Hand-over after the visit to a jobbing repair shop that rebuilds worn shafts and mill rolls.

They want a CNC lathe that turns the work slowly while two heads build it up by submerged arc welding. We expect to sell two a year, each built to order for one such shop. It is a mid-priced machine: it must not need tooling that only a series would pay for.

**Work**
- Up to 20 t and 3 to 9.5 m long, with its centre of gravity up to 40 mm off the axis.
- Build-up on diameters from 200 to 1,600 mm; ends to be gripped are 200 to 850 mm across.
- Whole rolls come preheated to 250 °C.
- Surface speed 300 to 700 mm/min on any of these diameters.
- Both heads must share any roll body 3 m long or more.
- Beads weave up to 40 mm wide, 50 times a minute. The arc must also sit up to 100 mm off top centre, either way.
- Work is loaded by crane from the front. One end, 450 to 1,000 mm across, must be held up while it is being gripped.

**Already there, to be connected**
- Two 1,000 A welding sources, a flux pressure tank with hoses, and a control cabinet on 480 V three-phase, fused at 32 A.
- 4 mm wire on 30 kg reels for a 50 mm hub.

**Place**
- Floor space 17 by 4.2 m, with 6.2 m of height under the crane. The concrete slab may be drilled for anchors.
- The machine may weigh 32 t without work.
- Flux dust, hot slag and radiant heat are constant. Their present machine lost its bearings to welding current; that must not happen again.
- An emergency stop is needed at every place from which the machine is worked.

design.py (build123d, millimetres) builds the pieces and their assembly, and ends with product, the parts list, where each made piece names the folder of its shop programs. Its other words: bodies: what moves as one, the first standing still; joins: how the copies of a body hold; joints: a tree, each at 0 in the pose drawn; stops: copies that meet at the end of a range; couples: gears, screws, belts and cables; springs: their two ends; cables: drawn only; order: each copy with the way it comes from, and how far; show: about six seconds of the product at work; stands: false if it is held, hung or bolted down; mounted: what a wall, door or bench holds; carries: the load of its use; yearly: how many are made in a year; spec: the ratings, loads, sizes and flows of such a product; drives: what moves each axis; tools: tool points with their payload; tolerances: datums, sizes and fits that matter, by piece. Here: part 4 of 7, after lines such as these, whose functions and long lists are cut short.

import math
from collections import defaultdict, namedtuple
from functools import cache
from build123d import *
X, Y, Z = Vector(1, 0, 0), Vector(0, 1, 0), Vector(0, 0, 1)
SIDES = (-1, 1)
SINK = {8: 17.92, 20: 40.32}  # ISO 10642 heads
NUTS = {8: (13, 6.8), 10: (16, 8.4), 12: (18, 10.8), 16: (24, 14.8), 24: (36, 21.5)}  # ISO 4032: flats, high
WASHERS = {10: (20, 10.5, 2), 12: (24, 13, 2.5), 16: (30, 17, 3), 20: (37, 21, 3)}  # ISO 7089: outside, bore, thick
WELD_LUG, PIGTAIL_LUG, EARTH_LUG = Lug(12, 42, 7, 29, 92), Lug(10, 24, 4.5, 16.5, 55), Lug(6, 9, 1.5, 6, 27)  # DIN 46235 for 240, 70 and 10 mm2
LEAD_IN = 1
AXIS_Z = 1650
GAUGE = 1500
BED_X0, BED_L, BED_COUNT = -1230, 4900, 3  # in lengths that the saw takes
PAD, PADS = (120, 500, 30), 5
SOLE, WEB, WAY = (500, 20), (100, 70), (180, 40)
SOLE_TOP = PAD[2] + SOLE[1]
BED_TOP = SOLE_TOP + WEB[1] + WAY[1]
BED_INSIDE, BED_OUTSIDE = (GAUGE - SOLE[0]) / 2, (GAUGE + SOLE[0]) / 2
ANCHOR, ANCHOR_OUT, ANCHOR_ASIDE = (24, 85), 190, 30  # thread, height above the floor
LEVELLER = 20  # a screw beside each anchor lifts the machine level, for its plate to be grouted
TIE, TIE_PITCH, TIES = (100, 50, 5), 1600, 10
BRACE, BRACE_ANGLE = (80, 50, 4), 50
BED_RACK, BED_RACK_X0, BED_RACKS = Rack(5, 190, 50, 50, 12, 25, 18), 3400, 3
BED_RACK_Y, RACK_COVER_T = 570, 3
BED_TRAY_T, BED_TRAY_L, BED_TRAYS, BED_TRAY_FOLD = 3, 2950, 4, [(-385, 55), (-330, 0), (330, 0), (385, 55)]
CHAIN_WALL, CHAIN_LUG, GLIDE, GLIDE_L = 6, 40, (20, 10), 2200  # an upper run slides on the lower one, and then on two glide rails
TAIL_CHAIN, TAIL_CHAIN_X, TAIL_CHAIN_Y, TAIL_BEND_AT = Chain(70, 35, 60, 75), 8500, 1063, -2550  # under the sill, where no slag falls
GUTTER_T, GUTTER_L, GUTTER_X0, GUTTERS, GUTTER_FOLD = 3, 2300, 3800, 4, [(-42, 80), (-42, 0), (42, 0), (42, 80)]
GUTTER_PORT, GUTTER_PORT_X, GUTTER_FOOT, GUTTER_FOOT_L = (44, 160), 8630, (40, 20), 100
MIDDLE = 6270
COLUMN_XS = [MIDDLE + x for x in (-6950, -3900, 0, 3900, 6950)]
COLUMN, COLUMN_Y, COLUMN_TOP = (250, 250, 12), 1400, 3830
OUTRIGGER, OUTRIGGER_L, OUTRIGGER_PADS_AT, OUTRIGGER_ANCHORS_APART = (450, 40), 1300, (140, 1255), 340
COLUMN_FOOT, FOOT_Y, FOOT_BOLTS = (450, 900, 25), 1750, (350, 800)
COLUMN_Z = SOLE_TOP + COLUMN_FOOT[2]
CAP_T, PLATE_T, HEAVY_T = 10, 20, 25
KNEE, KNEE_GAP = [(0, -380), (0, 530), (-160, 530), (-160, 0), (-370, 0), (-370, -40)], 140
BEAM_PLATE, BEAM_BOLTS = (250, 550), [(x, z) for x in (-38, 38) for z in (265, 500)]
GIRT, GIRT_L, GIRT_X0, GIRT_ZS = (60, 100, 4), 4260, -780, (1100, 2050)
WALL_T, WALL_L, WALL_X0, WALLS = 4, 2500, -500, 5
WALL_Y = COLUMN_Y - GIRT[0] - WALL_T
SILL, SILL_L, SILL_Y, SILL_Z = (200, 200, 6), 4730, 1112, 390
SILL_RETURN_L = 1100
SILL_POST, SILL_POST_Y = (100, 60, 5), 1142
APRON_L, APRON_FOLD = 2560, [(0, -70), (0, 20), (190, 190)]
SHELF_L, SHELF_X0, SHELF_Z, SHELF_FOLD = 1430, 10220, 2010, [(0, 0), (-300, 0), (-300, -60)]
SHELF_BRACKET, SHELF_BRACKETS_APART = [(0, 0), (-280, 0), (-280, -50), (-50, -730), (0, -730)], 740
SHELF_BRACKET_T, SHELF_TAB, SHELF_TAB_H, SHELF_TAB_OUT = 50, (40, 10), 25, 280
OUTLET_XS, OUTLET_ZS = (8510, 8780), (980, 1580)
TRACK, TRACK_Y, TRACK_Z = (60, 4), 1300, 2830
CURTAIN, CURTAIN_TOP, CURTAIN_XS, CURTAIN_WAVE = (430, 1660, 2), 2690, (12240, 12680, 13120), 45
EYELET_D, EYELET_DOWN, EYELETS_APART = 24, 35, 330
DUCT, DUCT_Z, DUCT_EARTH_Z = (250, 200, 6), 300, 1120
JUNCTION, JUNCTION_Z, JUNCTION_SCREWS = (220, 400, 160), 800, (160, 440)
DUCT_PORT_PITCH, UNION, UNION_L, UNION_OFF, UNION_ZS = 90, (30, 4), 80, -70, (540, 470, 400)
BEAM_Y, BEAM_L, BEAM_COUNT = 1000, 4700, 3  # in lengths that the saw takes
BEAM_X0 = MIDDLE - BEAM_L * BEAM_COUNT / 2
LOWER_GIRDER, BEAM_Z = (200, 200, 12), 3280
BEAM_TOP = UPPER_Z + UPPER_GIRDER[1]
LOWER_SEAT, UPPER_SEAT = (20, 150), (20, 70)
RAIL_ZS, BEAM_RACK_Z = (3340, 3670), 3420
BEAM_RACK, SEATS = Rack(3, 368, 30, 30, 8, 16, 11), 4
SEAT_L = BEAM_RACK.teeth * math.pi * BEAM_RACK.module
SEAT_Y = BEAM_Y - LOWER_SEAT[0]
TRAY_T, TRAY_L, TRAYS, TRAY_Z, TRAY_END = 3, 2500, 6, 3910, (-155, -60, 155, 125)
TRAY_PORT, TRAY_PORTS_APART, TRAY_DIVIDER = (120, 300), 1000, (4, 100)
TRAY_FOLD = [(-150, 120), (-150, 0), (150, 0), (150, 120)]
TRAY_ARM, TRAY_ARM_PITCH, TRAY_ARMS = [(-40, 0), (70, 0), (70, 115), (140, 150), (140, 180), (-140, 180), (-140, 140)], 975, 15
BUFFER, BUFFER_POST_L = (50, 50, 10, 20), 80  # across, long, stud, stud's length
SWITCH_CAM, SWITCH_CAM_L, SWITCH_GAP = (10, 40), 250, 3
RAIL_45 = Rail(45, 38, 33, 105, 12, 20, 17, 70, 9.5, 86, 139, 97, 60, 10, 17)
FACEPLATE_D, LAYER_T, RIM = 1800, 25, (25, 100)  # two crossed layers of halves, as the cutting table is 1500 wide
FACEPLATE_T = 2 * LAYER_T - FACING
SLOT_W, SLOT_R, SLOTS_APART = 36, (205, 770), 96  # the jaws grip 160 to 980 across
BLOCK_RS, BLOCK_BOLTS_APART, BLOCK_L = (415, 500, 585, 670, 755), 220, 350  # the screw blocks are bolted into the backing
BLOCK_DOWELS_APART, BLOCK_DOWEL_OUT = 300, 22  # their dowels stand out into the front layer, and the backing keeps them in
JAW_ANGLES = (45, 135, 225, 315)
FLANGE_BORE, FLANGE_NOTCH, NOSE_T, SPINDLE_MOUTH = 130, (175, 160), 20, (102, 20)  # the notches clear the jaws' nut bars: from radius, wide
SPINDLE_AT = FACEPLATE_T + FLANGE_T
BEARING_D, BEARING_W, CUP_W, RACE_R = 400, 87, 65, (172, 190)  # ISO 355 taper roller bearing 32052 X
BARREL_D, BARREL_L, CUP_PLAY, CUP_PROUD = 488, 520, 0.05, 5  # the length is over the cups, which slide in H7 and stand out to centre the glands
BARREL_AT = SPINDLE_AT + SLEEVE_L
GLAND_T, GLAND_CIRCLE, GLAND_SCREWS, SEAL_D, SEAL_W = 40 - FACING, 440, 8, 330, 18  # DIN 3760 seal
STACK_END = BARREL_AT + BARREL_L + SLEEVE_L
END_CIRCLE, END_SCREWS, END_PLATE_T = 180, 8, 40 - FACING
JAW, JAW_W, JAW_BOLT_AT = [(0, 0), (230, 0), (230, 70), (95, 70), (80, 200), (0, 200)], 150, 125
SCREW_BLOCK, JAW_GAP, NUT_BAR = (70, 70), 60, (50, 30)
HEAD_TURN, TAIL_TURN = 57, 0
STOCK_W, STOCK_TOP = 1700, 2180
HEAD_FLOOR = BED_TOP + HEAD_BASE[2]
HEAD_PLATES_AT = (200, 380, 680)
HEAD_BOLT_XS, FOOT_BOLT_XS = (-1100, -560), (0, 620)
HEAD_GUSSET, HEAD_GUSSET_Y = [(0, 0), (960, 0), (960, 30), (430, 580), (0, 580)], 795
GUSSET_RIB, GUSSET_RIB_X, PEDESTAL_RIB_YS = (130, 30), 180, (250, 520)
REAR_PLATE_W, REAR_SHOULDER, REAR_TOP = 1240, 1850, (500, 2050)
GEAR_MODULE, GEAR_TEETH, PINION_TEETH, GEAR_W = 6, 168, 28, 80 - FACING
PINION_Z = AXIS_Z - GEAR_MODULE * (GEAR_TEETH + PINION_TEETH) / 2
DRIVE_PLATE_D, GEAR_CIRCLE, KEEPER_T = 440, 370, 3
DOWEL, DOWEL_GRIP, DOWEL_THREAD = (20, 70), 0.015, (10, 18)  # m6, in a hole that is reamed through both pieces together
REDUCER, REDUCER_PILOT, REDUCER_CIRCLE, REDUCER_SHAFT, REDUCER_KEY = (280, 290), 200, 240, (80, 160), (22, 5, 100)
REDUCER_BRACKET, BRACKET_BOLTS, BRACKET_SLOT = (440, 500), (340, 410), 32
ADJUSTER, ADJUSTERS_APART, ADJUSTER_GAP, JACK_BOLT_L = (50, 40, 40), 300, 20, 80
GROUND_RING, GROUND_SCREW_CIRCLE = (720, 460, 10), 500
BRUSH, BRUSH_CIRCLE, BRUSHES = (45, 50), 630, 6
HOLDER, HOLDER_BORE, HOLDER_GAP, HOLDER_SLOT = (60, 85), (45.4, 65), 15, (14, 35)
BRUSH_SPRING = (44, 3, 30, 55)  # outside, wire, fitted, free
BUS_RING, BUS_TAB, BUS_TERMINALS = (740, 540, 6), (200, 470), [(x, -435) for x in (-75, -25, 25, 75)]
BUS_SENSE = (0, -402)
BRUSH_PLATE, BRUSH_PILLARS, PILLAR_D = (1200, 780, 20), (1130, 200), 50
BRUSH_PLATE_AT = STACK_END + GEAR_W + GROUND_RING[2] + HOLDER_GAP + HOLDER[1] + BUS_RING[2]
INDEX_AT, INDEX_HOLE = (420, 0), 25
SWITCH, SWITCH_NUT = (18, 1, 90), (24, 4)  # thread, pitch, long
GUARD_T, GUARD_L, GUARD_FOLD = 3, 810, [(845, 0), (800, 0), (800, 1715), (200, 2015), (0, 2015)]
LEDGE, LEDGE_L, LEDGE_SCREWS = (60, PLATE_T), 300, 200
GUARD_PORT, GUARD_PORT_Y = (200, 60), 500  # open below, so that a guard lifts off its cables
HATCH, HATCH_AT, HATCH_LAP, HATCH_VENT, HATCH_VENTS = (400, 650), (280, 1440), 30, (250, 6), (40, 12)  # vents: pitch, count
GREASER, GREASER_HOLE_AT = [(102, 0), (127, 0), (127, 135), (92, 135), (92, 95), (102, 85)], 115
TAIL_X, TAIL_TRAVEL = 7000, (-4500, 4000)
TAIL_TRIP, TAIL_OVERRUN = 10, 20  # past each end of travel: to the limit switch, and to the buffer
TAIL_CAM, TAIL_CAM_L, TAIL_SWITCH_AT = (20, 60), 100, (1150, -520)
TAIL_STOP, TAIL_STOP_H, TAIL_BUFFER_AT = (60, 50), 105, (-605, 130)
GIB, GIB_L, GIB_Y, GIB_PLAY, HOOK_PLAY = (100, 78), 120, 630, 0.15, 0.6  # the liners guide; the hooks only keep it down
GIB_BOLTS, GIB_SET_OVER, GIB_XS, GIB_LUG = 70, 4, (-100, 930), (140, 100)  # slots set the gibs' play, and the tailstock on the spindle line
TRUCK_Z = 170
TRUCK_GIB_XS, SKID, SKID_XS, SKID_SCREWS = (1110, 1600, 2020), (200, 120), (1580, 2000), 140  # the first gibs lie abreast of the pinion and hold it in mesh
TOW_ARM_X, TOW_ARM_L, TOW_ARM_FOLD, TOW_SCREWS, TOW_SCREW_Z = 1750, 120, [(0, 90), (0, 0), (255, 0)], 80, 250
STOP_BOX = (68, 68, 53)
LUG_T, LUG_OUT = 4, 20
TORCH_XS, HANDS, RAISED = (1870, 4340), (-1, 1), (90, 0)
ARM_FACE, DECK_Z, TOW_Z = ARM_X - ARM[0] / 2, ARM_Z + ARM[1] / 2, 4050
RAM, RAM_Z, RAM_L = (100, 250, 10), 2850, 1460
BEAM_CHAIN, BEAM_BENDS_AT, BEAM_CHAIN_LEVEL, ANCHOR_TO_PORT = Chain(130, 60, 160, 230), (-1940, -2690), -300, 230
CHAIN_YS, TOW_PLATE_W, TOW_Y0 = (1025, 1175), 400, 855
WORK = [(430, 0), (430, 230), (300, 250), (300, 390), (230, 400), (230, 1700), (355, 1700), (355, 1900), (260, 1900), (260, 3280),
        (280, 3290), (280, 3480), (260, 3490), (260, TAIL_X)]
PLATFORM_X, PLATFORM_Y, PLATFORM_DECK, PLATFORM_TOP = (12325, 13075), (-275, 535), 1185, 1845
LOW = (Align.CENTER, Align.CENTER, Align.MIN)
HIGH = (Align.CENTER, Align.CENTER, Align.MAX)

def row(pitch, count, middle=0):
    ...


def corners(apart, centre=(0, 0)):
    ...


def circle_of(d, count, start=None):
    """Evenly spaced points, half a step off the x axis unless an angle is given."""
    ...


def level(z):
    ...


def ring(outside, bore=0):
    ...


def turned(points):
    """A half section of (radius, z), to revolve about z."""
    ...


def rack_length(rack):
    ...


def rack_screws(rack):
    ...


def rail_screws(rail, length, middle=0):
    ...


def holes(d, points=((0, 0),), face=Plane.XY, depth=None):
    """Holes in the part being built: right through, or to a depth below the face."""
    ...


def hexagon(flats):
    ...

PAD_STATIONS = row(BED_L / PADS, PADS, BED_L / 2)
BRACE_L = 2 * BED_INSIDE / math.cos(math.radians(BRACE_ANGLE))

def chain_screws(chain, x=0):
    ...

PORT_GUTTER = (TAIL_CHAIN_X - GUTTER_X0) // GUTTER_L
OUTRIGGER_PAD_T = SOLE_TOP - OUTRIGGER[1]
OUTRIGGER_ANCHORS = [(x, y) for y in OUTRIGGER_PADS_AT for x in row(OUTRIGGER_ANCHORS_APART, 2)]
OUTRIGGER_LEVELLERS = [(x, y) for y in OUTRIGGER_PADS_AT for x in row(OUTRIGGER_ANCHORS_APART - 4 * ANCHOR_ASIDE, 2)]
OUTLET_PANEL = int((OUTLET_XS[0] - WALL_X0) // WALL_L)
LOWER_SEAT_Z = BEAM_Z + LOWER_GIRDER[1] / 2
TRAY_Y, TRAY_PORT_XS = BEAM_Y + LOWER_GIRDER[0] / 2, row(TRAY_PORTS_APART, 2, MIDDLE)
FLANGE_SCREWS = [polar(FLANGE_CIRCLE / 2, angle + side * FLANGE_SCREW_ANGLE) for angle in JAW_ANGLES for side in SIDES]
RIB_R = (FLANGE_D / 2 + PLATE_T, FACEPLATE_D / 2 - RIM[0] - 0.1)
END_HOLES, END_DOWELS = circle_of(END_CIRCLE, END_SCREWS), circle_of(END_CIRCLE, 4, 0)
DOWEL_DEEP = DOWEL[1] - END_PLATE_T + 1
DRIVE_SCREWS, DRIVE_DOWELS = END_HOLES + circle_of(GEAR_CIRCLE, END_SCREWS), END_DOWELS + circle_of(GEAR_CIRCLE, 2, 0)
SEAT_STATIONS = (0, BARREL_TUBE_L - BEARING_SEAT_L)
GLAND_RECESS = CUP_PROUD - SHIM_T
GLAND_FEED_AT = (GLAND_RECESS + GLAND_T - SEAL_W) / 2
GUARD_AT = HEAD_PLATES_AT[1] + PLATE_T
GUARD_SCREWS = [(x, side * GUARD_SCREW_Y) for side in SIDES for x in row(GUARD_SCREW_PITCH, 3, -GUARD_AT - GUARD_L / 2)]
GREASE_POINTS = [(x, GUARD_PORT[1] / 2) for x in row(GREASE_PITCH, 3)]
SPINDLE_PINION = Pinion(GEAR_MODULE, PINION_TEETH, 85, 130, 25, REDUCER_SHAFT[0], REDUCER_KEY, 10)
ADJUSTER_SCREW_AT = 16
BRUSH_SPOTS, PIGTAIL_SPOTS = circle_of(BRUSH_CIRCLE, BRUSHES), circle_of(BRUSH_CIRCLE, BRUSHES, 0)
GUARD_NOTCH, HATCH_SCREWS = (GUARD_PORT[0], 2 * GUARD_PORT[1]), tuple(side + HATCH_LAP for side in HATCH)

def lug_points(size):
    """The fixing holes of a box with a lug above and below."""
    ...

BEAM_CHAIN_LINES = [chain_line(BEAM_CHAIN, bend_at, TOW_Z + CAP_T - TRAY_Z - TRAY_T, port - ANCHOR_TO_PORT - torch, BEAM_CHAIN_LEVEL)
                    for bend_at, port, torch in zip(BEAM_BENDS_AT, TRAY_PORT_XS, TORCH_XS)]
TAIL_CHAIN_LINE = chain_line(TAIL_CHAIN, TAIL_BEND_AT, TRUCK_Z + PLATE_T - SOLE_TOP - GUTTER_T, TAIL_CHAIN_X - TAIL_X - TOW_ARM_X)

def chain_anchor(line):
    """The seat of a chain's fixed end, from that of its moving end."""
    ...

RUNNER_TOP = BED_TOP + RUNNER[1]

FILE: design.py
# ---- Standard fasteners

CAP_HEAD = {3: 5.5, 5: 8.5, 6: 10, 8: 13, 10: 16, 12: 18, 16: 24, 20: 30}
HEX_KEY = {3: 2.5, 5: 4, 6: 5, 8: 6, 10: 8, 12: 10, 16: 14, 20: 17}
BUTTON_HEAD = {4: (7.6, 2.5), 8: (14, 5)}
HEX_HEAD = {16: (24, 10), 20: (30, 12.5), 24: (36, 15)}


def cap_screw(d, length):  # ISO 4762
    with BuildPart() as screw:
        Cylinder(CAP_HEAD[d] / 2, d, align=LOW)
        Cylinder(d / 2, length, align=HIGH)
        extrude(level(d) * hexagon(HEX_KEY[d]), -0.55 * d, mode=Mode.SUBTRACT)
    return screw.part


def bolt(d, length):  # ISO 4017
    with BuildPart() as screw:
        extrude(hexagon(HEX_HEAD[d][0]), HEX_HEAD[d][1])
        Cylinder(d / 2, length, align=HIGH)
    return screw.part


def button_screw(d, length):  # ISO 7380
    with BuildPart() as screw:
        Cylinder(BUTTON_HEAD[d][0] / 2, 0.55 * d, align=LOW)
        fillet(screw.edges().sort_by(Axis.Z)[-1], 0.45 * d)
        Cylinder(d / 2, length, align=HIGH)
        extrude(level(0.55 * d) * hexagon(BUTTON_HEAD[d][1]), -0.35 * d, mode=Mode.SUBTRACT)
    return screw.part


def countersunk_screw(d, length):  # ISO 10642
    with BuildPart() as screw:
        revolve(turned([(0, -length), (d / 2, -length), (d / 2, (d - SINK[d]) / 2), (SINK[d] / 2, 0), (0, 0)]), Axis.Z)
        extrude(hexagon(0.6 * d), -0.4 * d, mode=Mode.SUBTRACT)
    return screw.part


def set_screw(d, length):  # ISO 4026
    with BuildPart() as screw:
        Cylinder(d / 2, length, align=HIGH)
        chamfer(screw.edges().sort_by(Axis.Z)[0], 0.6)
        extrude(hexagon(d / 2), -0.6 * d, mode=Mode.SUBTRACT)
    return screw.part


def hex_nut(d):  # ISO 4032
    with BuildPart() as nut:
        extrude(hexagon(NUTS[d][0]), NUTS[d][1])
        holes(d)
    return nut.part


def make_nut_m8():
    return hex_nut(8)


def make_nut_m10():
    return hex_nut(10)


def make_nut_m12():
    return hex_nut(12)


def make_nut_m16():
    return hex_nut(16)


def make_nut_m24():
    return hex_nut(24)


def plain_washer(d):  # ISO 7089
    with BuildPart() as washer:
        extrude(ring(*WASHERS[d][:2]), WASHERS[d][2])
    return washer.part


def make_washer_m10():
    return plain_washer(10)


def make_washer_m12():
    return plain_washer(12)


def make_washer_m16():
    return plain_washer(16)


def make_washer_m20():
    return plain_washer(20)


def make_dowel():  # ISO 8735, hardened, with a thread to draw it
    with BuildPart() as dowel:
        Cylinder((DOWEL[0] + DOWEL_GRIP) / 2, DOWEL[1], align=LOW)
        chamfer(dowel.edges().filter_by(GeomType.CIRCLE), DOWEL[0] / 10)
        holes(DOWEL_THREAD[0], face=level(DOWEL[1]), depth=DOWEL_THREAD[1])
    return dowel.part


def make_bolt_m16x40():
    return bolt(16, 40)


def make_bolt_m16x80():
    return bolt(16, 80)


def make_bolt_m20x40():
    return bolt(20, 40)


def make_bolt_m20x45():
    return bolt(20, 45)


def make_bolt_m24x60():
    return bolt(24, 60)


def make_bolt_m24x120():
    return bolt(24, 120)


def make_bolt_m24x150():
    return bolt(24, 150)


def make_button_screw_m4x8():
    return button_screw(4, 8)


def make_button_screw_m8x16():
    return button_screw(8, 16)


def make_cap_screw_m3x6():
    return cap_screw(3, 6)


def make_cap_screw_m5x16():
    return cap_screw(5, 16)


def make_cap_screw_m5x50():
    return cap_screw(5, 50)


def make_cap_screw_m6x8():
    return cap_screw(6, 8)


def make_cap_screw_m6x10():
    return cap_screw(6, 10)


def make_cap_screw_m6x12():
    return cap_screw(6, 12)


def make_cap_screw_m6x20():
    return cap_screw(6, 20)


def make_cap_screw_m6x25():
    return cap_screw(6, 25)


def make_cap_screw_m6x30():
    return cap_screw(6, 30)


def make_cap_screw_m8x16():
    return cap_screw(8, 16)


def make_cap_screw_m8x20():
    return cap_screw(8, 20)


def make_cap_screw_m8x25():
    return cap_screw(8, 25)


def make_cap_screw_m8x30():
    return cap_screw(8, 30)


def make_cap_screw_m8x35():
    return cap_screw(8, 35)


def make_cap_screw_m8x45():
    return cap_screw(8, 45)


def make_cap_screw_m8x50():
    return cap_screw(8, 50)


def make_cap_screw_m10x25():
    return cap_screw(10, 25)


def make_cap_screw_m10x30():
    return cap_screw(10, 30)


def make_cap_screw_m10x40():
    return cap_screw(10, 40)


def make_cap_screw_m10x45():
    return cap_screw(10, 45)


def make_cap_screw_m10x60():
    return cap_screw(10, 60)


def make_cap_screw_m10x80():
    return cap_screw(10, 80)


def make_cap_screw_m12x35():
    return cap_screw(12, 35)


def make_cap_screw_m12x40():
    return cap_screw(12, 40)


def make_cap_screw_m12x70():
    return cap_screw(12, 70)


def make_cap_screw_m16x45():
    return cap_screw(16, 45)


def make_cap_screw_m16x65():
    return cap_screw(16, 65)


def make_cap_screw_m20x70():
    return cap_screw(20, 70)


def make_cap_screw_m20x130():
    return cap_screw(20, 130)


def make_countersunk_screw_m8x25():
    return countersunk_screw(8, 25)


def make_countersunk_screw_m20x90():
    return countersunk_screw(20, 90)


def make_set_screw_m6x10():
    return set_screw(6, 10)


def make_set_screw_m8x16():
    return set_screw(8, 16)


def make_set_screw_m10x20():
    return set_screw(10, 20)


# ---- Where each copy goes, in the order in which the machine is built

PLACES, BODIES = defaultdict(list), defaultdict(list, frame=[])
JOINS, GROUPS, JOINTS, COUPLES, DRIVES, STOPS, SPRINGS, TOOLS, CABLES = [], [], [], [], [], [], [], [], []
STANDARDS = {"Cap screw": "ISO4762", "Bolt": "ISO4017", "Button screw": "ISO7380", "Countersunk screw": "ISO10642", "Set screw": "ISO4026"}
FASTENERS = {}  # class 10.9; all but those of jaws, clamps, covers and terminals are set with thread locker
SWITCHES = {}


def at(x=0, y=0, z=0, up=Z, along=None):
    """A place whose z points along up; on an upright face its y stays upright."""
    if along is None:
        along = Z.cross(up) if abs(up.Z) < 0.999 else X
    return Plane((x, y, z), along, up).location


def way(place, direction):
    return (place * Pos(direction)).position - place.position


class Bench:
    """One sub-assembly. base carries it into the machine; hand -1 mirrors it in x, with the same pieces turned over."""

    def __init__(self, name, body, base=Location(), hand=1):
        self.name, self.body, self.base, self.hand, self.steps = name, body, base, hand, []

    def way(self, direction):
        return way(self.base, Vector(self.hand * direction.X, direction.Y, direction.Z))

    def point(self, *xyz):
        return self.base.position + self.way(Vector(*xyz))

    def copy(self, piece, place, body=None, thick=None):
        """thick: a plate, which is turned over for the other hand; other pieces are symmetric about their xz plane."""
        origin, along, up = self.point(*place.position), self.way(way(place, X)), self.way(way(place, Z))
        if thick and self.hand < 0:
            origin, up = origin + up * thick, -up
        PLACES[piece].append(Plane(origin, along, up).location)
        name = f"{piece}-{len(PLACES[piece])}"
        BODIES[body or self.body].append(name)
        return name

    def step(self, names, *moves):
        moves = [self.way(move) for move in moves]
        self.steps.append({"put": names, "path": moves} if len(moves) > 1 else {"put": names, "from": moves[0].normalized(), "travel": moves[0].length} if moves else {"put": names})
        return names

    def put(self, piece, place, *moves, body=None, thick=None, **joins):
        name = self.copy(piece, place, body, thick)
        self.step([name], *moves)
        for kind, others in joins.items():
            JOINS.extend([name, other, kind] for other in ([others] if isinstance(others, str) else others))
        return name

    def unit(self, parts, place, *moves):
        """The parts of one bought unit, each with its body."""
        return self.step([self.copy(piece, place, body) for piece, body in parts], *moves)

    def screws(self, kind, d, length, face, points=((0, 0),), body=None, clear=2, washer=False, past=()):
        if washer:
            self.step([self.copy(f"Washer M{d}", face * Pos(*p), body) for p in points], way(face, Z) * HEAVY_T)
            face = face * Pos(0, 0, WASHERS[d][2])
        piece = f"{kind} M{d}x{length}"
        FASTENERS[piece] = {"bought": f"{STANDARDS[kind]} M{d}x{length}"}
        return self.step([self.copy(piece, face * Pos(*p), body) for p in points], way(face, Z) * (length + clear), *past)

    def nuts(self, d, face, points, travel=HEAVY_T):
        self.step([self.copy(f"Nut M{d}", face * Pos(*p)) for p in points], way(face, Z) * travel)

    def switch(self, name, nose, nut_at, piece="Proximity switch"):
        """nose: its sensing face, with z toward the lead; the lock nut lies so far behind it."""
        SWITCHES[name] = piece, len(PLACES[piece]), self.body
        self.put(piece, nose, way(nose, Z) * SWITCH[2])
        self.put("Switch nut", nose * Pos(0, 0, nut_at), way(nose, Z) * SWITCH[2])

    def box(self, piece, size, place, *moves, screw_l=12, past=()):
        """A bought enclosure on its two lugs."""
        self.put(piece, place, *moves)
        self.screws("Cap screw", 6, screw_l, place * Pos(0, 0, LUG_T), lug_points(size), past=past)

    def lower_run(self, piece, chain, line, end, floor_t):
        """A cable chain's fixed end is bolted through its trough; end is the seat of the moving end."""
        seat = end * chain_anchor(line)
        self.put(piece, end, Z * NEAR)
        self.screws("Cap screw", 8, 20, seat * Pos(0, 0, CHAIN_WALL), chain_screws(chain))
        self.nuts(8, seat * at(0, 0, -floor_t, -Z), chain_screws(chain))

    def jack_bolts(self, face, points):
        """Bolts that are set by hand and kept there by lock nuts on this face."""
        for k, p in enumerate(points):
            bench = Bench(f"{self.name} jack bolt {k + 1}", self.body, self.base * face * Pos(*p))
            bench.screws("Bolt", 16, JACK_BOLT_L, at(0, 0, PLATE_T))
            bench.put("Nut M16", at(), -Z * JACK_BOLT_L)
            self.fit(bench, way(face, Z) * JACK_BOLT_L)

    def earth(self, place, screw_l=10, past=()):
        """A lug on a bare spot, with a screw of its own."""
        self.put("Earth lug", place, way(place, Z) * HEAVY_T, *past)
        self.screws("Cap screw", EARTH_LUG.screw, screw_l, place * Pos(0, 0, EARTH_LUG.thick), past=past)

    def fit(self, other, *moves):
        GROUPS.append({"group": other.name, "steps": other.steps})
        self.step(["@" + other.name], *moves)


def joint(name, kind, on, moves, point, axis, **more):
    JOINTS.append({"name": name, "type": kind, "on": on, "moves": moves, "at": point, "axis": axis, **more})


def cable(d, finish, *runs):
    """Each run is a bench, a body and points."""
    CABLES.append({"d": d, "finish": finish, "through": [[body, bench.point(*p)] for bench, body, points in runs for p in points]})


def spanning(names, start, length, x0, x1):
    """Those of a row of equal lengths that reach into x0 to x1."""
    return [name for k, name in enumerate(names) if start + k * length < x1 - 1 and start + (k + 1) * length > x0 + 1]


NEAR, FAR, CRANE = 300, 1500, 5000  # how far a piece is brought
floor = Bench("floor", "frame")


TAIL_CHAIN_END = at(TAIL_X + TOW_ARM_X, TAIL_CHAIN_Y, TRUCK_Z + PLATE_T)
BEAM_CHAIN_ENDS = [at(x, y, TOW_Z + CAP_T) for x, y in zip(TORCH_XS, CHAIN_YS)]
BEAM_CHAINS, BEAM_LOWER_RUNS = ("Beam cable chain", "Rear beam cable chain"), ("Beam chain lower run", "Rear beam chain lower run")


def set_down(piece, place, pad, pad_places, anchors, levellers, pad_t, leveller_l, weld):
    """A plate on its pads: screws level it, and the anchors' nuts draw it down."""
    floor.step([floor.copy("Floor anchor", at(*p)) for p in anchors], Z * NEAR)
    floor.step([floor.copy(pad, spot) for spot in pad_places], Z * NEAR)
    plate = floor.put(piece, place, Z * NEAR, weld=weld)
    floor.screws("Bolt", LEVELLER, leveller_l, at(0, 0, pad_t + leveller_l), levellers)
    floor.nuts(ANCHOR[0], at(0, 0, SOLE_TOP), anchors, NEAR)
    return plate


def build_bed():
    soles = {}
    for side in SIDES:
        y, webs, ways, soles[side] = side * GAUGE / 2, [], [], []
        for k, piece in enumerate(["Left rear sole", "Middle rear sole", "Right rear sole"] if side > 0 else ["Front sole"] * BED_COUNT):
            x = BED_X0 + k * BED_L
            anchors, levellers = ([(x + s + side * aside * ANCHOR_ASIDE, y + side * ANCHOR_OUT) for s in PAD_STATIONS] for aside in SIDES)
            soles[side].append(set_down(piece, at(x + BED_L * (side < 0), y, SOLE_TOP - SOLE[1] / 2, X * side), "Floor pad", [at(x + s, y, 0, along=X * side) for s in PAD_STATIONS],
                                        anchors, levellers, PAD[2], 40, soles[side][-1:]))
        for k in range(BED_COUNT):
            webs.append(floor.put("Bed web", at(BED_X0 + k * BED_L, y, SOLE_TOP + WEB[1] / 2, X), Z * NEAR, weld=[soles[side][k], *webs[-1:]]))
        for k in range(BED_COUNT):
            ways.append(floor.put("Bed way" if k else "Head way", at(BED_X0 + k * BED_L, y, BED_TOP - WAY[1] / 2, X), Z * NEAR, weld=[webs[k], *ways[-1:]]))

    def sole_at(side, x):
        return soles[side][int((x - BED_X0) // BED_L)]

    middle = BED_X0 + BED_L * BED_COUNT / 2
    ties = [floor.put("Bed tie", at(x, BED_INSIDE, TIE[1] / 2, -Y), Z * NEAR, weld=[sole_at(side, x) for side in SIDES]) for x in row(TIE_PITCH, TIES, middle)]
    for k, x in enumerate(row(TIE_PITCH, TIES - 1, middle)):
        lean = SIDES[k % 2]
        up = Y.rotate(Axis.Z, -lean * BRACE_ANGLE)
        floor.put("Bed brace", at(x, 0, BRACE[1] / 2, up, Z.cross(up) * lean), Z * NEAR, weld=[sole_at(side, x + side * up.X * BRACE_L / 2) for side in SIDES])
    for x in [k * BED_TRAY_L for k in range(BED_TRAYS)]:
        under = [tie for tie, tie_x in zip(ties, row(TIE_PITCH, TIES, middle)) if x < tie_x < x + BED_TRAY_L]
        floor.put("Bed tray", at(x, 0, TIE[1] + BED_TRAY_T / 2, X), Z * NEAR, weld=under)
    racks = []
    for k in range(BED_RACKS):
        place = at(BED_RACK_X0 + (k + 1) * rack_length(BED_RACK), BED_RACK_Y, SOLE_TOP, along=-X)
        racks.append(floor.put("Bed rack", place, Z * NEAR))
        floor.put("Rack cover", place * Pos(0, 0, BED_RACK.wide), Z * NEAR)
        floor.screws("Cap screw", BED_RACK.screw, 70, place * Pos(0, BED_RACK.screw_up, BED_RACK.wide + RACK_COVER_T), [(x, 0) for x in rack_screws(BED_RACK)])
    for end, travel, gib_x in zip(SIDES, TAIL_TRAVEL, (GIB_XS[0], TRUCK_GIB_XS[-1])):  # a cam trips the truck's switch, and then a gib meets a buffer
        x = TAIL_X + travel + TAIL_SWITCH_AT[0] + end * TAIL_TRIP
        floor.put("Tail cam", at(x, TAIL_SWITCH_AT[1], SOLE_TOP + TAIL_CAM[1] / 2, X * end), Z * NEAR, weld=sole_at(-1, x))
        x = TAIL_X + travel + gib_x + end * (GIB_L / 2 + TAIL_OVERRUN + BUFFER[1])
        floor.put("Tail stop block", at(x + end * TAIL_STOP[0] / 2, TAIL_BUFFER_AT[0], SOLE_TOP, along=-X * end), Z * NEAR, weld=sole_at(-1, x))
        floor.put("Buffer", at(x, *TAIL_BUFFER_AT, -X * end), -X * end * NEAR)
    outriggers = [set_down("Outrigger", at(x, BED_OUTSIDE, SOLE_TOP - OUTRIGGER[1] / 2, Y), "Outrigger pad", [at(x, BED_OUTSIDE + y) for y in OUTRIGGER_PADS_AT],
                           *[[(x + dx, BED_OUTSIDE + y) for dx, y in points] for points in (OUTRIGGER_ANCHORS, OUTRIGGER_LEVELLERS)], OUTRIGGER_PAD_T, 45, sole_at(1, x))
                  for x in COLUMN_XS]

    gutters = []
    for k in range(GUTTERS):
        start, feet = GUTTER_X0 + k * GUTTER_L, []
        for x in row(GUTTER_L / 2, 2, start + GUTTER_L / 2):
            crossed = [bar for bar, column_x in zip(outriggers, COLUMN_XS) if abs(column_x - x) < OUTRIGGER[0] / 2]
            feet += crossed or [floor.put("Gutter foot", at(x, BED_OUTSIDE, SOLE_TOP - GUTTER_FOOT[1] / 2, Y), Z * NEAR, weld=sole_at(1, x))]
        gutters.append(floor.put("Port gutter" if k == PORT_GUTTER else "Chain gutter", at(start, TAIL_CHAIN_Y, SOLE_TOP + GUTTER_T / 2, X), Z * NEAR, weld=feet))
    floor.put("Gutter grommet", at(GUTTER_PORT_X, TAIL_CHAIN_Y, SOLE_TOP, -Z, Y), -Z * HEAVY_T, Y * NEAR, press=gutters[PORT_GUTTER])
    for x in [TAIL_CHAIN_X + CHAIN_LUG + k * GLIDE_L for k in range(2)]:
        for y in row(2 * GUTTER_FOLD[-1][0] - GUTTER_T - GLIDE[0], 2, TAIL_CHAIN_Y):
            floor.put("Glide rail", at(x, y, SOLE_TOP + GUTTER_T + TAIL_CHAIN.high - GLIDE[1] / 2, X), Z * NEAR, weld=spanning(gutters, GUTTER_X0, GUTTER_L, x, x + GLIDE_L))
    floor.lower_run("Tail chain lower run", TAIL_CHAIN, TAIL_CHAIN_LINE, TAIL_CHAIN_END, GUTTER_T)
    return ties, racks, outriggers


def build_columns():
    columns = []
    for k, x in enumerate(COLUMN_XS):
        bench = Bench(f"column {k + 1}", "frame", Pos(x, 0, 0))
        foot = bench.put("Column foot", at(0, FOOT_Y, SOLE_TOP))
        column = bench.put("Column", at(0, COLUMN_Y + COLUMN[1] / 2, COLUMN_Z), Z * NEAR, weld=foot)
        bench.put("Column cap", at(0, COLUMN_Y + COLUMN[1] / 2, COLUMN_TOP), Z * NEAR, weld=column)
        bench.put("Column gusset", at(-PLATE_T / 2, COLUMN_Y + COLUMN[1], COLUMN_Z, X), Y * FAR, weld=[foot, column])
        knees = [bench.put("Knee", at(dx, COLUMN_Y, BEAM_Z, X), -Y * NEAR, weld=column) for dx in (-KNEE_GAP / 2 - PLATE_T, KNEE_GAP / 2)]
        bench.put("Knee plate", at(0, COLUMN_Y + KNEE[2][0], BEAM_Z, -Y), -Y * NEAR, weld=knees)
        floor.fit(bench, Z * NEAR)
        floor.screws("Bolt", 24, 60, at(x, FOOT_Y, COLUMN_Z), corners(FOOT_BOLTS))
        columns.append(column)
    return columns


DUCT_X, DUCT_Y = MIDDLE - (COLUMN[0] + DUCT[0]) / 2, COLUMN_Y + COLUMN[1] / 2
UNION_X = DUCT_X - DUCT[0] / 2 + DUCT[2]
END_STOP_AT = (COLUMN_XS[-1] + COLUMN[0] / 2, DUCT_Y, 1200)
PLATFORM_STOP_AT = (GIRT_X0 + BEAM_COUNT * SILL_L - SILL[0] / 2, 300, SILL_Z + SILL[1] / 2 + PLATFORM_TOP - RUNNER_TOP)  # on a platform post that stands on the sill's return


def stop_station(bench, place, screw_l=12):
    box = bench.copy("Stop station", place)
    bench.step([box, bench.copy("Stop button", place * Pos(0, 0, STOP_BOX[2]))], way(place, Z) * NEAR)
    bench.screws("Cap screw", 6, screw_l, place * Pos(0, 0, LUG_T), lug_points(STOP_BOX))


def build_wall(columns, outriggers, end_tie):
    def reached(x0, length, names=columns):
        return [name for name, x in zip(names, COLUMN_XS) if x0 < x < x0 + length]

    duct = floor.put("Cable duct", at(DUCT_X, DUCT_Y, DUCT_Z), -X * NEAR, weld=columns[2])
    for z in UNION_ZS:
        floor.put("Hose union", at(UNION_X, DUCT_Y + UNION_OFF, z, -X), -X * NEAR, weld=duct)
    box = at(DUCT_X, DUCT_Y + DUCT[1] / 2, JUNCTION_Z, Y)
    floor.put("Connector box", box, Y * FAR)
    floor.screws("Cap screw", 6, 10, box * Pos(0, 0, LUG_T), corners(JUNCTION_SCREWS))
    floor.earth(box * at(0, DUCT_EARTH_Z - JUNCTION_Z, along=-Y), 8)
    floor.put("Stop bracket", at(*END_STOP_AT, X), X * NEAR, weld=columns[-1])
    stop_station(floor, at(*END_STOP_AT, X) * Pos(0, 0, CAP_T))
    posts = [floor.put("Sill post", at(x, SILL_POST_Y, SOLE_TOP), Z * NEAR, weld=bar) for x, bar in zip(COLUMN_XS, outriggers)]
    sills = []
    for x in [GIRT_X0 + k * SILL_L for k in range(BEAM_COUNT)]:
        sills.append(floor.put("Sill", at(x, SILL_Y, SILL_Z, X), -Y * NEAR, weld=reached(x, SILL_L, posts) + sills[-1:]))
    sill_end, sill_front, sill_top = GIRT_X0 + BEAM_COUNT * SILL_L, SILL_Y - SILL[0] / 2, SILL_Z + SILL[1] / 2
    floor.put("Sill cap", at(GIRT_X0, SILL_Y, SILL_Z, -X), -X * NEAR, weld=sills[0])
    floor.put("Sill cap", at(sill_end, SILL_Y, SILL_Z, X), X * NEAR, weld=sills[-1])
    post = floor.put("Sill post", at(PLACES["Bed tie"][-1].position.X, 0, SOLE_TOP), Z * NEAR, weld=end_tie)
    end = floor.put("Sill return", at(sill_end - SILL[0] / 2, sill_front, SILL_Z, -Y), Z * NEAR, weld=[post, sills[-1]])
    stop_post = floor.put("Platform post", at(*PLATFORM_STOP_AT[:2], sill_top), Z * NEAR, weld=end)
    floor.put("Stop bracket", at(*PLATFORM_STOP_AT), Z * NEAR, weld=stop_post)
    floor.put("Sill cap", at(sill_end - SILL[0] / 2, sill_front - SILL_RETURN_L, SILL_Z, -Y), -Y * NEAR, weld=end)
    for x in [WALL_X0 + k * APRON_L for k in range(WALLS)]:
        floor.put("Apron", at(x, sill_front - WALL_T / 2, sill_top, X), -Y * NEAR, weld=spanning(sills, GIRT_X0, SILL_L, x, x + APRON_L))
    girts = [[], []]
    for line, z in zip(girts, GIRT_ZS):
        for x in [GIRT_X0 + k * GIRT_L for k in range(BEAM_COUNT)]:
            line.append(floor.put("Girt", at(x, COLUMN_Y - GIRT[0] / 2, z, X), -Y * FAR, weld=reached(x, GIRT_L) + line[-1:]))
    panels = []
    for k in range(WALLS):  # stitch welded from behind
        x = WALL_X0 + k * WALL_L
        low, high = (spanning(line, GIRT_X0, GIRT_L, x, x + WALL_L) for line in girts)
        place = at(x, WALL_Y + WALL_T / 2, GIRT_ZS[1], X)
        panels.append(floor.put("Outlet panel" if k == OUTLET_PANEL else "Wall panel", place, -Y * FAR, weld=low + high))
        floor.put("Wall hood", place, -Y * FAR, weld=high)
    for x in OUTLET_XS:
        for z in OUTLET_ZS:
            floor.put("Wall outlet", at(x, WALL_Y, z, -Y), -Y * FAR, weld=panels[OUTLET_PANEL])
    brackets, bracket_xs = [], row(SHELF_BRACKETS_APART, 2, SHELF_X0 + SHELF_L / 2)
    for x in bracket_xs:
        strap = floor.put("Shelf strap", at(x, WALL_Y - CAP_T / 2, SHELF_Z + SHELF_BRACKET[-1][1]), -Y * FAR, weld=panels[4])
        brackets.append(floor.put("Shelf bracket", at(x - CAP_T / 2, WALL_Y - CAP_T, SHELF_Z, X), -Y * FAR, weld=strap))
    shelf = floor.put("Shelf", at(SHELF_X0, WALL_Y, SHELF_Z + WALL_T / 2, X), -Y * FAR, weld=brackets)
    for x in bracket_xs:
        floor.put("Shelf tab", at(x, WALL_Y - SHELF_TAB_OUT, SHELF_Z + WALL_T), -Y * FAR, weld=shelf)
    arms = [floor.put("Track arm", at(x, COLUMN_Y, TRACK_Z, -Y), -Y * FAR, weld=column) for x, column in zip(COLUMN_XS, columns)]
    tracks = []
    for x in [BEAM_X0 + RAM[0] + k * BEAM_L for k in range(BEAM_COUNT)]:
        tracks.append(floor.put("Curtain track", at(x, TRACK_Y, TRACK_Z, X), -Y * FAR, weld=reached(x - 1, BEAM_L, arms) + tracks[-1:]))
    for end, track in zip(SIDES, (tracks[0], tracks[-1])):
        floor.put("Track plug", at(MIDDLE + RAM[0] + end * BEAM_L * BEAM_COUNT / 2, TRACK_Y, TRACK_Z, X * end), X * end * NEAR, press=track)
    return tracks[-1]


def hang_curtains(track):
    for x in CURTAIN_XS:
        curtain = floor.put("Curtain", at(x, TRACK_Y, CURTAIN_TOP), -Y * NEAR)
        ties = [floor.copy("Curtain tie", at(tie_x, TRACK_Y, TRACK_Z, X)) for tie_x in row(EYELETS_APART, 2, x)]
        floor.steps.append({"put": ties, "in_place": "tied"})
        JOINS.extend([tie, other, "tie"] for tie in ties for other in (track, curtain))


def build_beam():
    bench = Bench("beam", "frame")

    def under(girders, x0, x1):
        return spanning(girders, BEAM_X0, BEAM_L, x0, x1)

    lower, upper, stations = [], [], row(TRAY_ARM_PITCH, TRAY_ARMS, MIDDLE)
    for k in range(BEAM_COUNT):
        lower.append(bench.put("Lower girder", at(BEAM_X0 + k * BEAM_L, TRAY_Y, LOWER_SEAT_Z, X), Z * NEAR, weld=lower[-1:]))
    spacers = {x: bench.put("Beam spacer", at(x, TRAY_Y, BEAM_Z + LOWER_GIRDER[1]), Z * NEAR, weld=under(lower, x, x)) for x in stations[::2]}
    for x0 in [BEAM_X0 + k * BEAM_L for k in range(BEAM_COUNT)]:
        upper.append(bench.put("Upper girder", at(x0, TRAY_Y, RAIL_ZS[1], X), Z * NEAR, weld=[name for x, name in spacers.items() if x0 < x < x0 + BEAM_L] + upper[-1:]))
    for x in COLUMN_XS:
        bench.put("Beam plate", at(x, BEAM_Y + LOWER_GIRDER[0], BEAM_Z, Y), Y * NEAR, weld=under(lower, x, x) + under(upper, x, x))
    for side, k in ((-1, 0), (1, -1)):
        bench.put("Beam end", at(MIDDLE + side * (MIDDLE - BEAM_X0) - PLATE_T * (side < 0), BEAM_Y, BEAM_Z, X), X * side * NEAR, weld=[lower[k], upper[k]])
    seats = [x - SEAT_L / 2 for x in row(SEAT_L, SEATS, MIDDLE)]
    ends = row(SEAT_L, SEATS + 1, MIDDLE)
    lengths = [list(zip(joints, joints[1:])) for joints in (ends, [ends[0], *row(SEAT_L, SEATS, MIDDLE), ends[-1]])]
    for piece, spans, girders, z in zip(("Lower seat", "Upper seat"), lengths, (lower, upper), (LOWER_SEAT_Z, RAIL_ZS[1])):
        line = []
        for x0, x1 in spans:
            line.append(bench.put(piece if x1 - x0 > SEAT_L - 1 else "Short upper seat", at(x0, SEAT_Y + LOWER_SEAT[0] / 2, z, X), -Y * NEAR, weld=under(girders, x0, x1) + line[-1:]))
    arms = {x: bench.put("Tray arm", at(x - CAP_T / 2, TRAY_Y, BEAM_TOP, X), Z * NEAR, weld=under(upper, x, x)) for x in stations}
    trays, dividers, tray_x0, tray_floor = [], [], MIDDLE - TRAYS * TRAY_L / 2, TRAY_Z + TRAY_T
    for x0 in [tray_x0 + k * TRAY_L for k in range(TRAYS)]:
        piece = {MIDDLE - TRAY_L: "Left port tray", MIDDLE: "Right port tray"}.get(x0, "Cable tray")
        trays.append(bench.put(piece, at(x0, TRAY_Y, TRAY_Z + TRAY_T / 2, X), Z * NEAR, weld=[name for x, name in arms.items() if x0 <= x <= x0 + TRAY_L]))
        dividers.append(bench.put("Tray divider", at(x0, TRAY_Y, tray_floor + TRAY_DIVIDER[1] / 2, X), Z * NEAR, weld=trays[-1]))
    bench.put("Tray end", at(tray_x0 + TRAYS * TRAY_L, TRAY_Y, TRAY_Z, X), X * NEAR, weld=trays[-1])
    for side, port in zip(SIDES, TRAY_PORT_XS):
        for x in [port - ANCHOR_TO_PORT + CHAIN_LUG + n * GLIDE_L for n in range(3)]:
            for walls, y in ((dividers, (TRAY_DIVIDER[0] + GLIDE[0]) / 2), (trays, TRAY_FOLD[-1][0] - (TRAY_T + GLIDE[0]) / 2)):
                bench.put("Glide rail", at(x, TRAY_Y + side * y, tray_floor + BEAM_CHAIN.high - GLIDE[1] / 2, X), Z * NEAR, weld=spanning(walls, tray_x0, TRAY_L, x + CHAIN_LUG, x + GLIDE_L - CHAIN_LUG))
    for k, port in enumerate(TRAY_PORT_XS):
        bench.put("Tray grommet", at(port, CHAIN_YS[k], TRAY_Z, -Z, Y), -Z * HEAVY_T, -Y * FAR, press=spanning(trays, tray_x0, TRAY_L, port, port))
        bench.lower_run(BEAM_LOWER_RUNS[k], BEAM_CHAIN, BEAM_CHAIN_LINES[k], BEAM_CHAIN_ENDS[k], TRAY_T)
    for spans, z in zip(lengths, RAIL_ZS):
        rails = []
        for x0, x1 in spans:
            place = at((x0 + x1) / 2, SEAT_Y, z, -Y)
            rails.append(bench.put("Beam rail" if x1 - x0 > SEAT_L - 1 else "Short beam rail", place, -Y * NEAR))
            bench.screws("Cap screw", RAIL_45.screw, 40, place * Pos(0, 0, RAIL_45.high - RAIL_45.sink), [(s, 0) for s in rail_screws(RAIL_45, x1 - x0)])
        bench.put("Beam rail tape", at(MIDDLE, SEAT_Y - RAIL_45.high, z, -Y), -Y * NEAR, glue=rails)
    racks = []
    for x in seats:
        place = at(x, SEAT_Y, BEAM_RACK_Z, -Y)
        racks.append(bench.put("Beam rack", place, -Y * NEAR))
        bench.screws("Cap screw", BEAM_RACK.screw, 45, place * Pos(0, BEAM_RACK.screw_up, BEAM_RACK.wide), [(s, 0) for s in rack_screws(BEAM_RACK)])
    floor.fit(bench, -Y * FAR)
    for x in COLUMN_XS:
        floor.screws("Bolt", 20, 40, at(x, BEAM_Y + LOWER_GIRDER[0], BEAM_Z, -Y), BEAM_BOLTS)
    return racks


def seat_places(axis):
    """The front and the rear ring in which a barrel is chocked; axis has its z running back from the faceplate."""
    return [axis * Pos(0, 0, BARREL_AT + CUP_PROUD + z) for z in SEAT_STATIONS]


def fit_dowels(stock, body, face, points, plate):
    """face: the end of the piece in which they are sunk."""
    dowels = stock.step([stock.copy("Dowel", face * Pos(*p, -DOWEL_DEEP), body) for p in points], way(face, Z) * NEAR)
    JOINS.extend([dowel, plate, "press"] for dowel in dowels)

def fit_spindle(stock, axis, frame, body, spindle_piece, seats, window_z):
    """Spindle, bearings and barrel are built and set on the bench, and go into the finished weldment as one."""
    bench, back = Bench(body + " cartridge", stock.body, stock.base), way(axis, Z)
    spindle = bench.put(spindle_piece, frame * at(0, 0, SPINDLE_AT), body=body)
    bench.put("Bearing spacer", frame * at(0, 0, BARREL_AT + BEARING_W), back * FAR, body=body)
    barrel = bench.put("Bearing barrel", seat_places(axis)[0], back * FAR)
    faces = [at(*(axis.position + back * depth), back * end, -Y) for end, depth in zip(SIDES, (BARREL_AT, BARREL_AT + BARREL_L))]
    for face in faces:
        out, lid = way(face, Z) * FAR, face * Pos(0, 0, GLAND_T - GLAND_RECESS)
        cone = bench.unit([("Bearing cup", None), ("Bearing cone", body)], face * Rot(180, 0, 0), out)[1]
        JOINS.append([cone, spindle, "press"])
        bench.put("Seal sleeve", face, out, body=body, press=spindle)
        bench.put("Gland shim", face * Pos(0, 0, -CUP_PROUD), out)
        gland = bench.put("Bearing gland", face * Pos(0, 0, -GLAND_RECESS), out)
        bench.screws("Cap screw", 16, 65, lid, circle_of(GLAND_CIRCLE, GLAND_SCREWS))
        bench.put("Shaft seal", lid * Pos(0, 0, -SEAL_W), out, press=gland)
    stock.fit(bench, -back * FAR)
    for seat, place in zip(seats, seat_places(axis)):
        chock = stock.copy("Barrel chock", place)
        stock.steps.append({"put": [chock], "in_place": "poured"})
        JOINS.extend([chock, other, "glue"] for other in (seat, barrel))
    stock.put("Relief valve", at(*(axis.position + back * (BARREL_AT + BARREL_L / 2) - Z * (BARREL_D / 2)), -Z), Z * (window_z - AXIS_Z + BARREL_D / 2), back * FAR)
    for face in faces:
        stock.put("Tube fitting", face * at(BARREL_D / 2, 0, GLAND_FEED_AT - GLAND_RECESS, X), -Y * HEAVY_T, way(face, Z) * FAR)
    flange = stock.put("Spindle flange", frame * at(0, 0, FACEPLATE_T), -back * NEAR, body=body)
    fit_dowels(stock, body, frame * at(0, 0, SPINDLE_AT, -Z), END_DOWELS, flange)
    stock.put("Spindle nose", frame * at(0, 0, FACEPLATE_T), -back * NEAR, body=body)
    stock.screws("Cap screw", 20, 130, frame * at(0, 0, FACEPLATE_T - NOSE_T, -Z), END_HOLES, body)


def fit_nipples(bench, face, points, *inward):
    """Grease nipples on a plate, each with a fitting for its line behind it."""
    bench.step([bench.copy("Tube fitting", face * at(*p, -PLATE_T, -Z)) for p in points], *inward)
    bench.step([bench.copy("Grease nipple", face * Pos(*p)) for p in points], way(face, Z) * HEAVY_T)


def fit_faceplate(stock, frame, body, grip):
    bench = Bench(body + " faceplate", body, stock.base * frame)
    first = bench.put("Faceplate half", at())
    fronts = [first, bench.put("Faceplate half", at(along=-X), -Y * NEAR, weld=first)]
    halves = [bench.put("Faceplate backing", at(0, 0, FACEPLATE_T - LAYER_T, along=Y * side), Z * NEAR, weld=fronts) for side in SIDES]
    rim = bench.put("Faceplate rim", at(0, 0, FACEPLATE_T), Z * NEAR, weld=halves)
    ribs = [bench.put("Faceplate rib", at(*(out * RIB_R[0] + Z * (FACEPLATE_T + RIM[1] / 2)), out), Z * NEAR, weld=under)
            for out, under in ((-Y, halves), (X, halves[0]), (-X, halves[1]), (Y, halves))]
    for side, under in zip(SIDES, (ribs[:3], ribs[1:])):
        bench.put("Faceplate shroud", at(0, 0, FACEPLATE_T + RIM[1], along=X * side), Z * NEAR, weld=[rim, *under])
    for angle in JAW_ANGLES:
        turn, block_r = Rot(0, 0, angle), grip + JAW[1][0] + JAW_GAP + SCREW_BLOCK[0] / 2
        bench.put("Jaw", turn * at(grip, -JAW_W / 2, 0, Y, X), -Z * NEAR)
        bench.put("Nut bar", turn * at(grip + JAW_BOLT_AT, -JAW_W / 2, FACEPLATE_T + NUT_BAR[1] / 2, Y, X), -way(turn, X) * JAW_W, Z * NEAR)
        block = Bench(f"{body} screw block {angle}", body, bench.base)
        bar = block.put("Screw block", turn * at(block_r, -BLOCK_L / 2, -SCREW_BLOCK[1] / 2, Y, X))
        for y in row(BLOCK_DOWELS_APART, 2):
            block.put("Dowel", turn * Pos(block_r, y, BLOCK_DOWEL_OUT - DOWEL[1]), Z * NEAR, press=bar)
        bench.fit(block, -Z * NEAR)
        for radius, length, apart in ((grip + JAW_BOLT_AT, 150, SLOTS_APART), (block_r, 120, BLOCK_BOLTS_APART)):
            bench.screws("Bolt", 24, length, turn * at(radius, 0, -SCREW_BLOCK[1], -Z), [(0, y) for y in row(apart, 2)])
        bench.put("Jaw screw", turn * at(grip + JAW[1][0], 0, -SCREW_BLOCK[1] / 2, X), way(turn, X) * NEAR)
    stock.fit(bench, -way(frame, Z) * NEAR)
    stock.screws("Countersunk screw", 20, 90, frame * at(up=-Z), FLANGE_SCREWS, body)


def geared(name, parent, place, case, output, piece, size, body, reach, turn, clock=0):
    """A gear motor with its keyed pinion, whose teeth end at reach along the shaft."""
    bench = Bench(name, parent.body, parent.base, parent.hand)
    spun = place * Rot(0, 0, turn)
    motor = bench.step([bench.copy(case, place * Rot(0, 0, clock)), bench.copy(output, spun, body)])
    seat = spun * at(0, 0, reach, -Z)
    wheel = bench.put(piece, seat, way(place, Z) * NEAR, body=body)
    length = {6: 10, 8: 16, 10: 20}[size.screw]
    bench.screws("Set screw", size.screw, length, seat * at(size.bore / 2 + size.key[1] + length, 0, size.wide + size.hub_l / 2, X), body=body)
    return bench, motor, wheel


def mesh_turn(rack, teeth, along):
    """How far a pinion has rolled, in degrees, from the nearest gap of its rack."""
    step = math.pi * rack.module
    return (along % step) / step * 360 / teeth


HEAD_AXIS = at(0, 0, AXIS_Z, -X)


def build_headstock():
    bench = Bench("headstock", "frame")
    frame, back = HEAD_AXIS * Rot(0, 0, HEAD_TURN), -X * FAR
    base = bench.put("Head base", at(0, 0, BED_TOP))
    wall = bench.put("Gear wall", at(-HEAD_PLATES_AT[2] - HEAVY_T, 0, AXIS_Z, X), Z * NEAR, weld=base)
    rear_seat = bench.put("Bearing seat", seat_places(HEAD_AXIS)[1], X * FAR, weld=wall)
    webs = [bench.put("Gear wall web", at(-HEAD_PLATES_AT[2], y + PLATE_T / 2, HEAD_FLOOR, -Y), X * FAR, weld=[base, wall]) for y in row(REAR_PLATE_W - 3 * PLATE_T, 2)]

    def cross_plates(depth, others, *seat):
        near = bench.put("Pedestal plate", at(-depth - PLATE_T, 0, AXIS_Z, X), X * FAR, weld=[base, *seat, others[0]])
        return [near, bench.put("Pedestal plate", at(-depth, 0, AXIS_Z, -X), X * FAR, weld=[base, *seat, others[1], near])]

    inner = cross_plates(HEAD_PLATES_AT[1], webs)
    front_seat = bench.put("Bearing seat", seat_places(HEAD_AXIS)[0], X * FAR, weld=inner)
    sides = [bench.put("Pedestal side", at(-HEAD_PLATES_AT[1], y + PLATE_T / 2, HEAD_FLOOR, -Y), X * FAR, weld=[base, plate]) for y, plate in zip(row(STOCK_W - 3 * PLATE_T, 2), inner)]
    outer = cross_plates(HEAD_PLATES_AT[0], sides, front_seat)
    top = bench.put("Pedestal top", at(-GUARD_AT, 0, STOCK_TOP), Z * NEAR, weld=inner + outer)
    ledges = [at(x, LEDGE_L / 2, STOCK_TOP + LEDGE[1] / 2, -Y) for x in row(GUARD_L - LEDGE[0], 2, -GUARD_AT - GUARD_L / 2)]
    bench.put("Guard ledge", ledges[1], Z * NEAR, weld=top)
    for side, plate in zip(SIDES, outer):
        foot = bench.put("Head foot", at(0, side * GAUGE / 2, BED_TOP + HEAVY_T * (side < 0), Z * side), X * NEAR, weld=base)
        gusset = bench.put("Head gusset", at(-HEAD_PLATES_AT[0], side * HEAD_GUSSET_Y + HEAVY_T / 2, HEAD_FLOOR, -Y), X * FAR, weld=[foot, plate])
        bench.put("Gusset rib", at(GUSSET_RIB_X - PLATE_T, side * (HEAD_GUSSET_Y + (HEAVY_T + GUSSET_RIB[1]) / 2), HEAD_FLOOR), Y * side * NEAR, weld=gusset)
        for piece, y in zip(("Pedestal rib", "Gusset rib"), PEDESTAL_RIB_YS):
            bench.put(piece, at(GUSSET_RIB[0] / 2 - HEAD_PLATES_AT[0], side * y, HEAD_FLOOR), X * FAR, weld=plate)
    wall_back = HEAD_AXIS * Pos(0, 0, HEAD_PLATES_AT[2] + HEAVY_T)
    for p in corners(BRUSH_PILLARS):
        bench.put("Brush pillar", wall_back * Pos(*p), back, weld=wall)
    mount = wall_back * Pos(0, PINION_Z - AXIS_Z)
    adjuster_y = -(REDUCER_BRACKET[1] + ADJUSTER[1]) / 2 - ADJUSTER_GAP
    for x in row(ADJUSTERS_APART, 2):
        bench.put("Adjuster block", mount * Pos(x, adjuster_y), back, weld=wall)
    nipples = at(2 * LEAD_IN - GUARD_AT - GUARD_L, -GUARD_PORT_Y, HEAD_FLOOR, -X)
    bench.put("Grease block", nipples * Pos(0, 0, -PLATE_T), back, weld=base)
    fit_spindle(bench, HEAD_AXIS, frame, "spindle", "Head spindle", (front_seat, rear_seat), PINION_Z)
    fit_nipples(bench, nipples, GREASE_POINTS, X * HEAVY_T, Z * NEAR)
    SWITCHES["index"] = "Proximity switch", len(PLACES["Proximity switch"]), "frame"
    bench.put("Proximity switch", at(SWITCH_GAP - STACK_END, INDEX_AT[0], AXIS_Z, X), back)
    bench.put("Switch nut", wall_back * Pos(-INDEX_AT[0], 0), back)

    gap = (-90 - HEAD_TURN) % (360 / GEAR_TEETH)  # the gear's nearest tooth, off the line of centres
    drive, motor, wheel = geared("spindle drive", bench, mount * Rot(0, 0, 180), "Spindle gear motor", "Spindle motor output", "Spindle pinion", SPINDLE_PINION,
                                 "spindle pinion", REDUCER_SHAFT[1] - 2, -90 + (180 + gap * GEAR_TEETH) / PINION_TEETH)
    cradle, greaser = Bench("reducer cradle", "frame"), at(mount.position.X - PLATE_T, 0, PINION_Z + PLATE_T / 2, -Z, -Y)
    cradle.put("Gear greaser", greaser, -X * NEAR, weld=cradle.put("Reducer bracket", mount))
    cradle.put("Tube fitting", greaser * at(GREASER[1][0], GREASER_HOLE_AT, PLATE_T / 2, X), -Y * HEAVY_T)
    drive.fit(cradle, -X * NEAR)
    drive.screws("Cap screw", 16, 45, mount * Pos(0, 0, PLATE_T), circle_of(REDUCER_CIRCLE, END_SCREWS))
    bench.fit(drive, back)
    bench.screws("Bolt", 20, 45, mount * Pos(0, 0, PLATE_T), corners(BRACKET_BOLTS), washer=True)
    bench.jack_bolts(mount * at(0, adjuster_y - ADJUSTER[1] / 2, ADJUSTER_SCREW_AT, -Y), [(x, 0) for x in row(ADJUSTERS_APART, 2)])
    gear = bench.put("Bull gear", frame * at(0, 0, STACK_END), back, body="spindle")
    gear_back = frame * at(0, 0, STACK_END + GEAR_W)
    plate = bench.put("Drive plate", gear_back, back, body="spindle")
    fit_dowels(bench, "spindle", gear_back, DRIVE_DOWELS, plate)
    bench.put("Dowel keeper", gear_back * Pos(0, 0, END_PLATE_T), back, body="spindle")
    bench.screws("Cap screw", 20, 70, gear_back * Pos(0, 0, END_PLATE_T + KEEPER_T), DRIVE_SCREWS, "spindle")
    bench.put("Ground ring", gear_back, back, body="spindle")
    bench.screws("Cap screw", 8, 20, gear_back * Pos(0, 0, GROUND_RING[2]), circle_of(GROUND_SCREW_CIRCLE, BRUSHES), "spindle")

    brushes = Bench("brush gear", "frame", HEAD_AXIS * Pos(0, 0, BRUSH_PLATE_AT))
    brushes.put("Brush plate", at())
    brushes.put("Bus ring", at(0, 0, -BUS_RING[2]), -Z * NEAR)
    brushes.step([brushes.copy("Welding lug", at(*p, along=-Y)) for p in BUS_TERMINALS], Z * NEAR)
    brushes.screws("Cap screw", WELD_LUG.screw, 35, at(0, 0, WELD_LUG.thick), BUS_TERMINALS, washer=True)
    brushes.nuts(WELD_LUG.screw, at(0, 0, -BUS_RING[2], -Z, -X), BUS_TERMINALS)
    brushes.put("Sense lug", at(*BUS_SENSE, along=-Y), Z * NEAR)
    brushes.screws("Cap screw", EARTH_LUG.screw, 8, at(*BUS_SENSE, EARTH_LUG.thick))
    mouth, to_lugs = -BUS_RING[2] - HOLDER[1], [(Vector(lug) - Vector(brush)).normalized() for brush, lug in zip(BRUSH_SPOTS, PIGTAIL_SPOTS)]
    brushes.step([brushes.copy("Pigtail lug", at(*p, -BUS_RING[2], -Z, -toward)) for p, toward in zip(PIGTAIL_SPOTS, to_lugs)], -Z * NEAR)
    brushes.screws("Cap screw", PIGTAIL_LUG.screw, 25, at(0, 0, -BUS_RING[2] - PIGTAIL_LUG.thick, -Z), PIGTAIL_SPOTS, washer=True)
    brushes.nuts(PIGTAIL_LUG.screw, at(), PIGTAIL_SPOTS)
    brushes.step([brushes.copy("Brush holder", at(*p, mouth, along=toward)) for p, toward in zip(BRUSH_SPOTS, to_lugs)], -Z * NEAR)
    brushes.step([brushes.copy("Limiter sleeve", at(*p)) for p in BRUSH_SPOTS], Z * NEAR)
    brushes.screws("Cap screw", 10, 45, at(0, 0, BRUSH_PLATE[2]), BRUSH_SPOTS, washer=True)
    brushes.step([brushes.copy("Brush spring", at(*p, mouth + HOLDER_BORE[1] - BRUSH_SPRING[2])) for p in BRUSH_SPOTS], -Z * NEAR)
    brushes.step([brushes.copy("Ground brush", at(*p, mouth - HOLDER_GAP)) for p in BRUSH_SPOTS], -Z * NEAR)
    bench.fit(brushes, back)
    bench.step([brushes.copy("Limiter sleeve", at(*p)) for p in corners(BRUSH_PILLARS)], back)
    bench.screws("Cap screw", 12, 40, brushes.base * Pos(0, 0, BRUSH_PLATE[2]), corners(BRUSH_PILLARS), washer=True)
    floor.fit(bench, Z * NEAR, -Y * CRANE)
    floor.screws("Bolt", 24, 60, at(0, 0, HEAD_FLOOR), [(x, y) for x in HEAD_BOLT_XS + FOOT_BOLT_XS for y in row(GAUGE, 2)])
    outside = at(-GUARD_AT - GUARD_L - GUARD_T, 0, HEAD_FLOOR + GUARD_T / 2, -X)
    for side in SIDES:
        guard = Bench(f"guard {'far' if side > 0 else 'near'}", "frame")
        hood = guard.put("Drive guard", at(-GUARD_AT - GUARD_L * (side > 0), 0, HEAD_FLOOR + GUARD_T / 2, X * side))
        end = guard.put("Guard end", at(-GUARD_AT - GUARD_L - GUARD_T * (side > 0), 0, HEAD_FLOOR + GUARD_T / 2, X * side), -X * NEAR, weld=hood)
        if side < 0:
            guard.put("Guard ledge", ledges[0], -Z * NEAR, weld=hood)
        else:
            guard.put("Guard grommet", outside * Pos(-GUARD_PORT_Y, 0), -X * NEAR, glue=end)
        hatch = outside * Pos(-side * HATCH_AT[0], HATCH_AT[1])
        guard.put("Guard hatch", hatch, -X * NEAR)
        guard.screws("Cap screw", 6, 8, hatch * Pos(0, 0, GUARD_T), corners(HATCH_SCREWS))
        floor.fit(guard, Z * HEAVY_T, back)
    floor.screws("Button screw", 8, 16, at(-GUARD_AT - GUARD_L / 2, 0, STOCK_TOP + LEDGE[1] + GUARD_T), corners((GUARD_L - LEDGE[0], LEDGE_SCREWS)))
    floor.screws("Button screw", 8, 16, at(0, 0, HEAD_FLOOR + GUARD_T), GUARD_SCREWS)
    fit_faceplate(floor, frame, "spindle", WORK[0][0])
    joint("spindle", "hinge", "frame", "spindle", [0, 0, AXIS_Z], X)
    joint("spindle pinion", "hinge", "frame", "spindle pinion", mount.position, X)
    COUPLES.append({"follows": "spindle pinion", "drive": "spindle", "ratio": -GEAR_TEETH / PINION_TEETH, "between": [wheel, gear]})
    DRIVES.append({"joint": "spindle", "by": motor, "rated": 12000, "peak": 20000, "speed": 12, "brake": True})
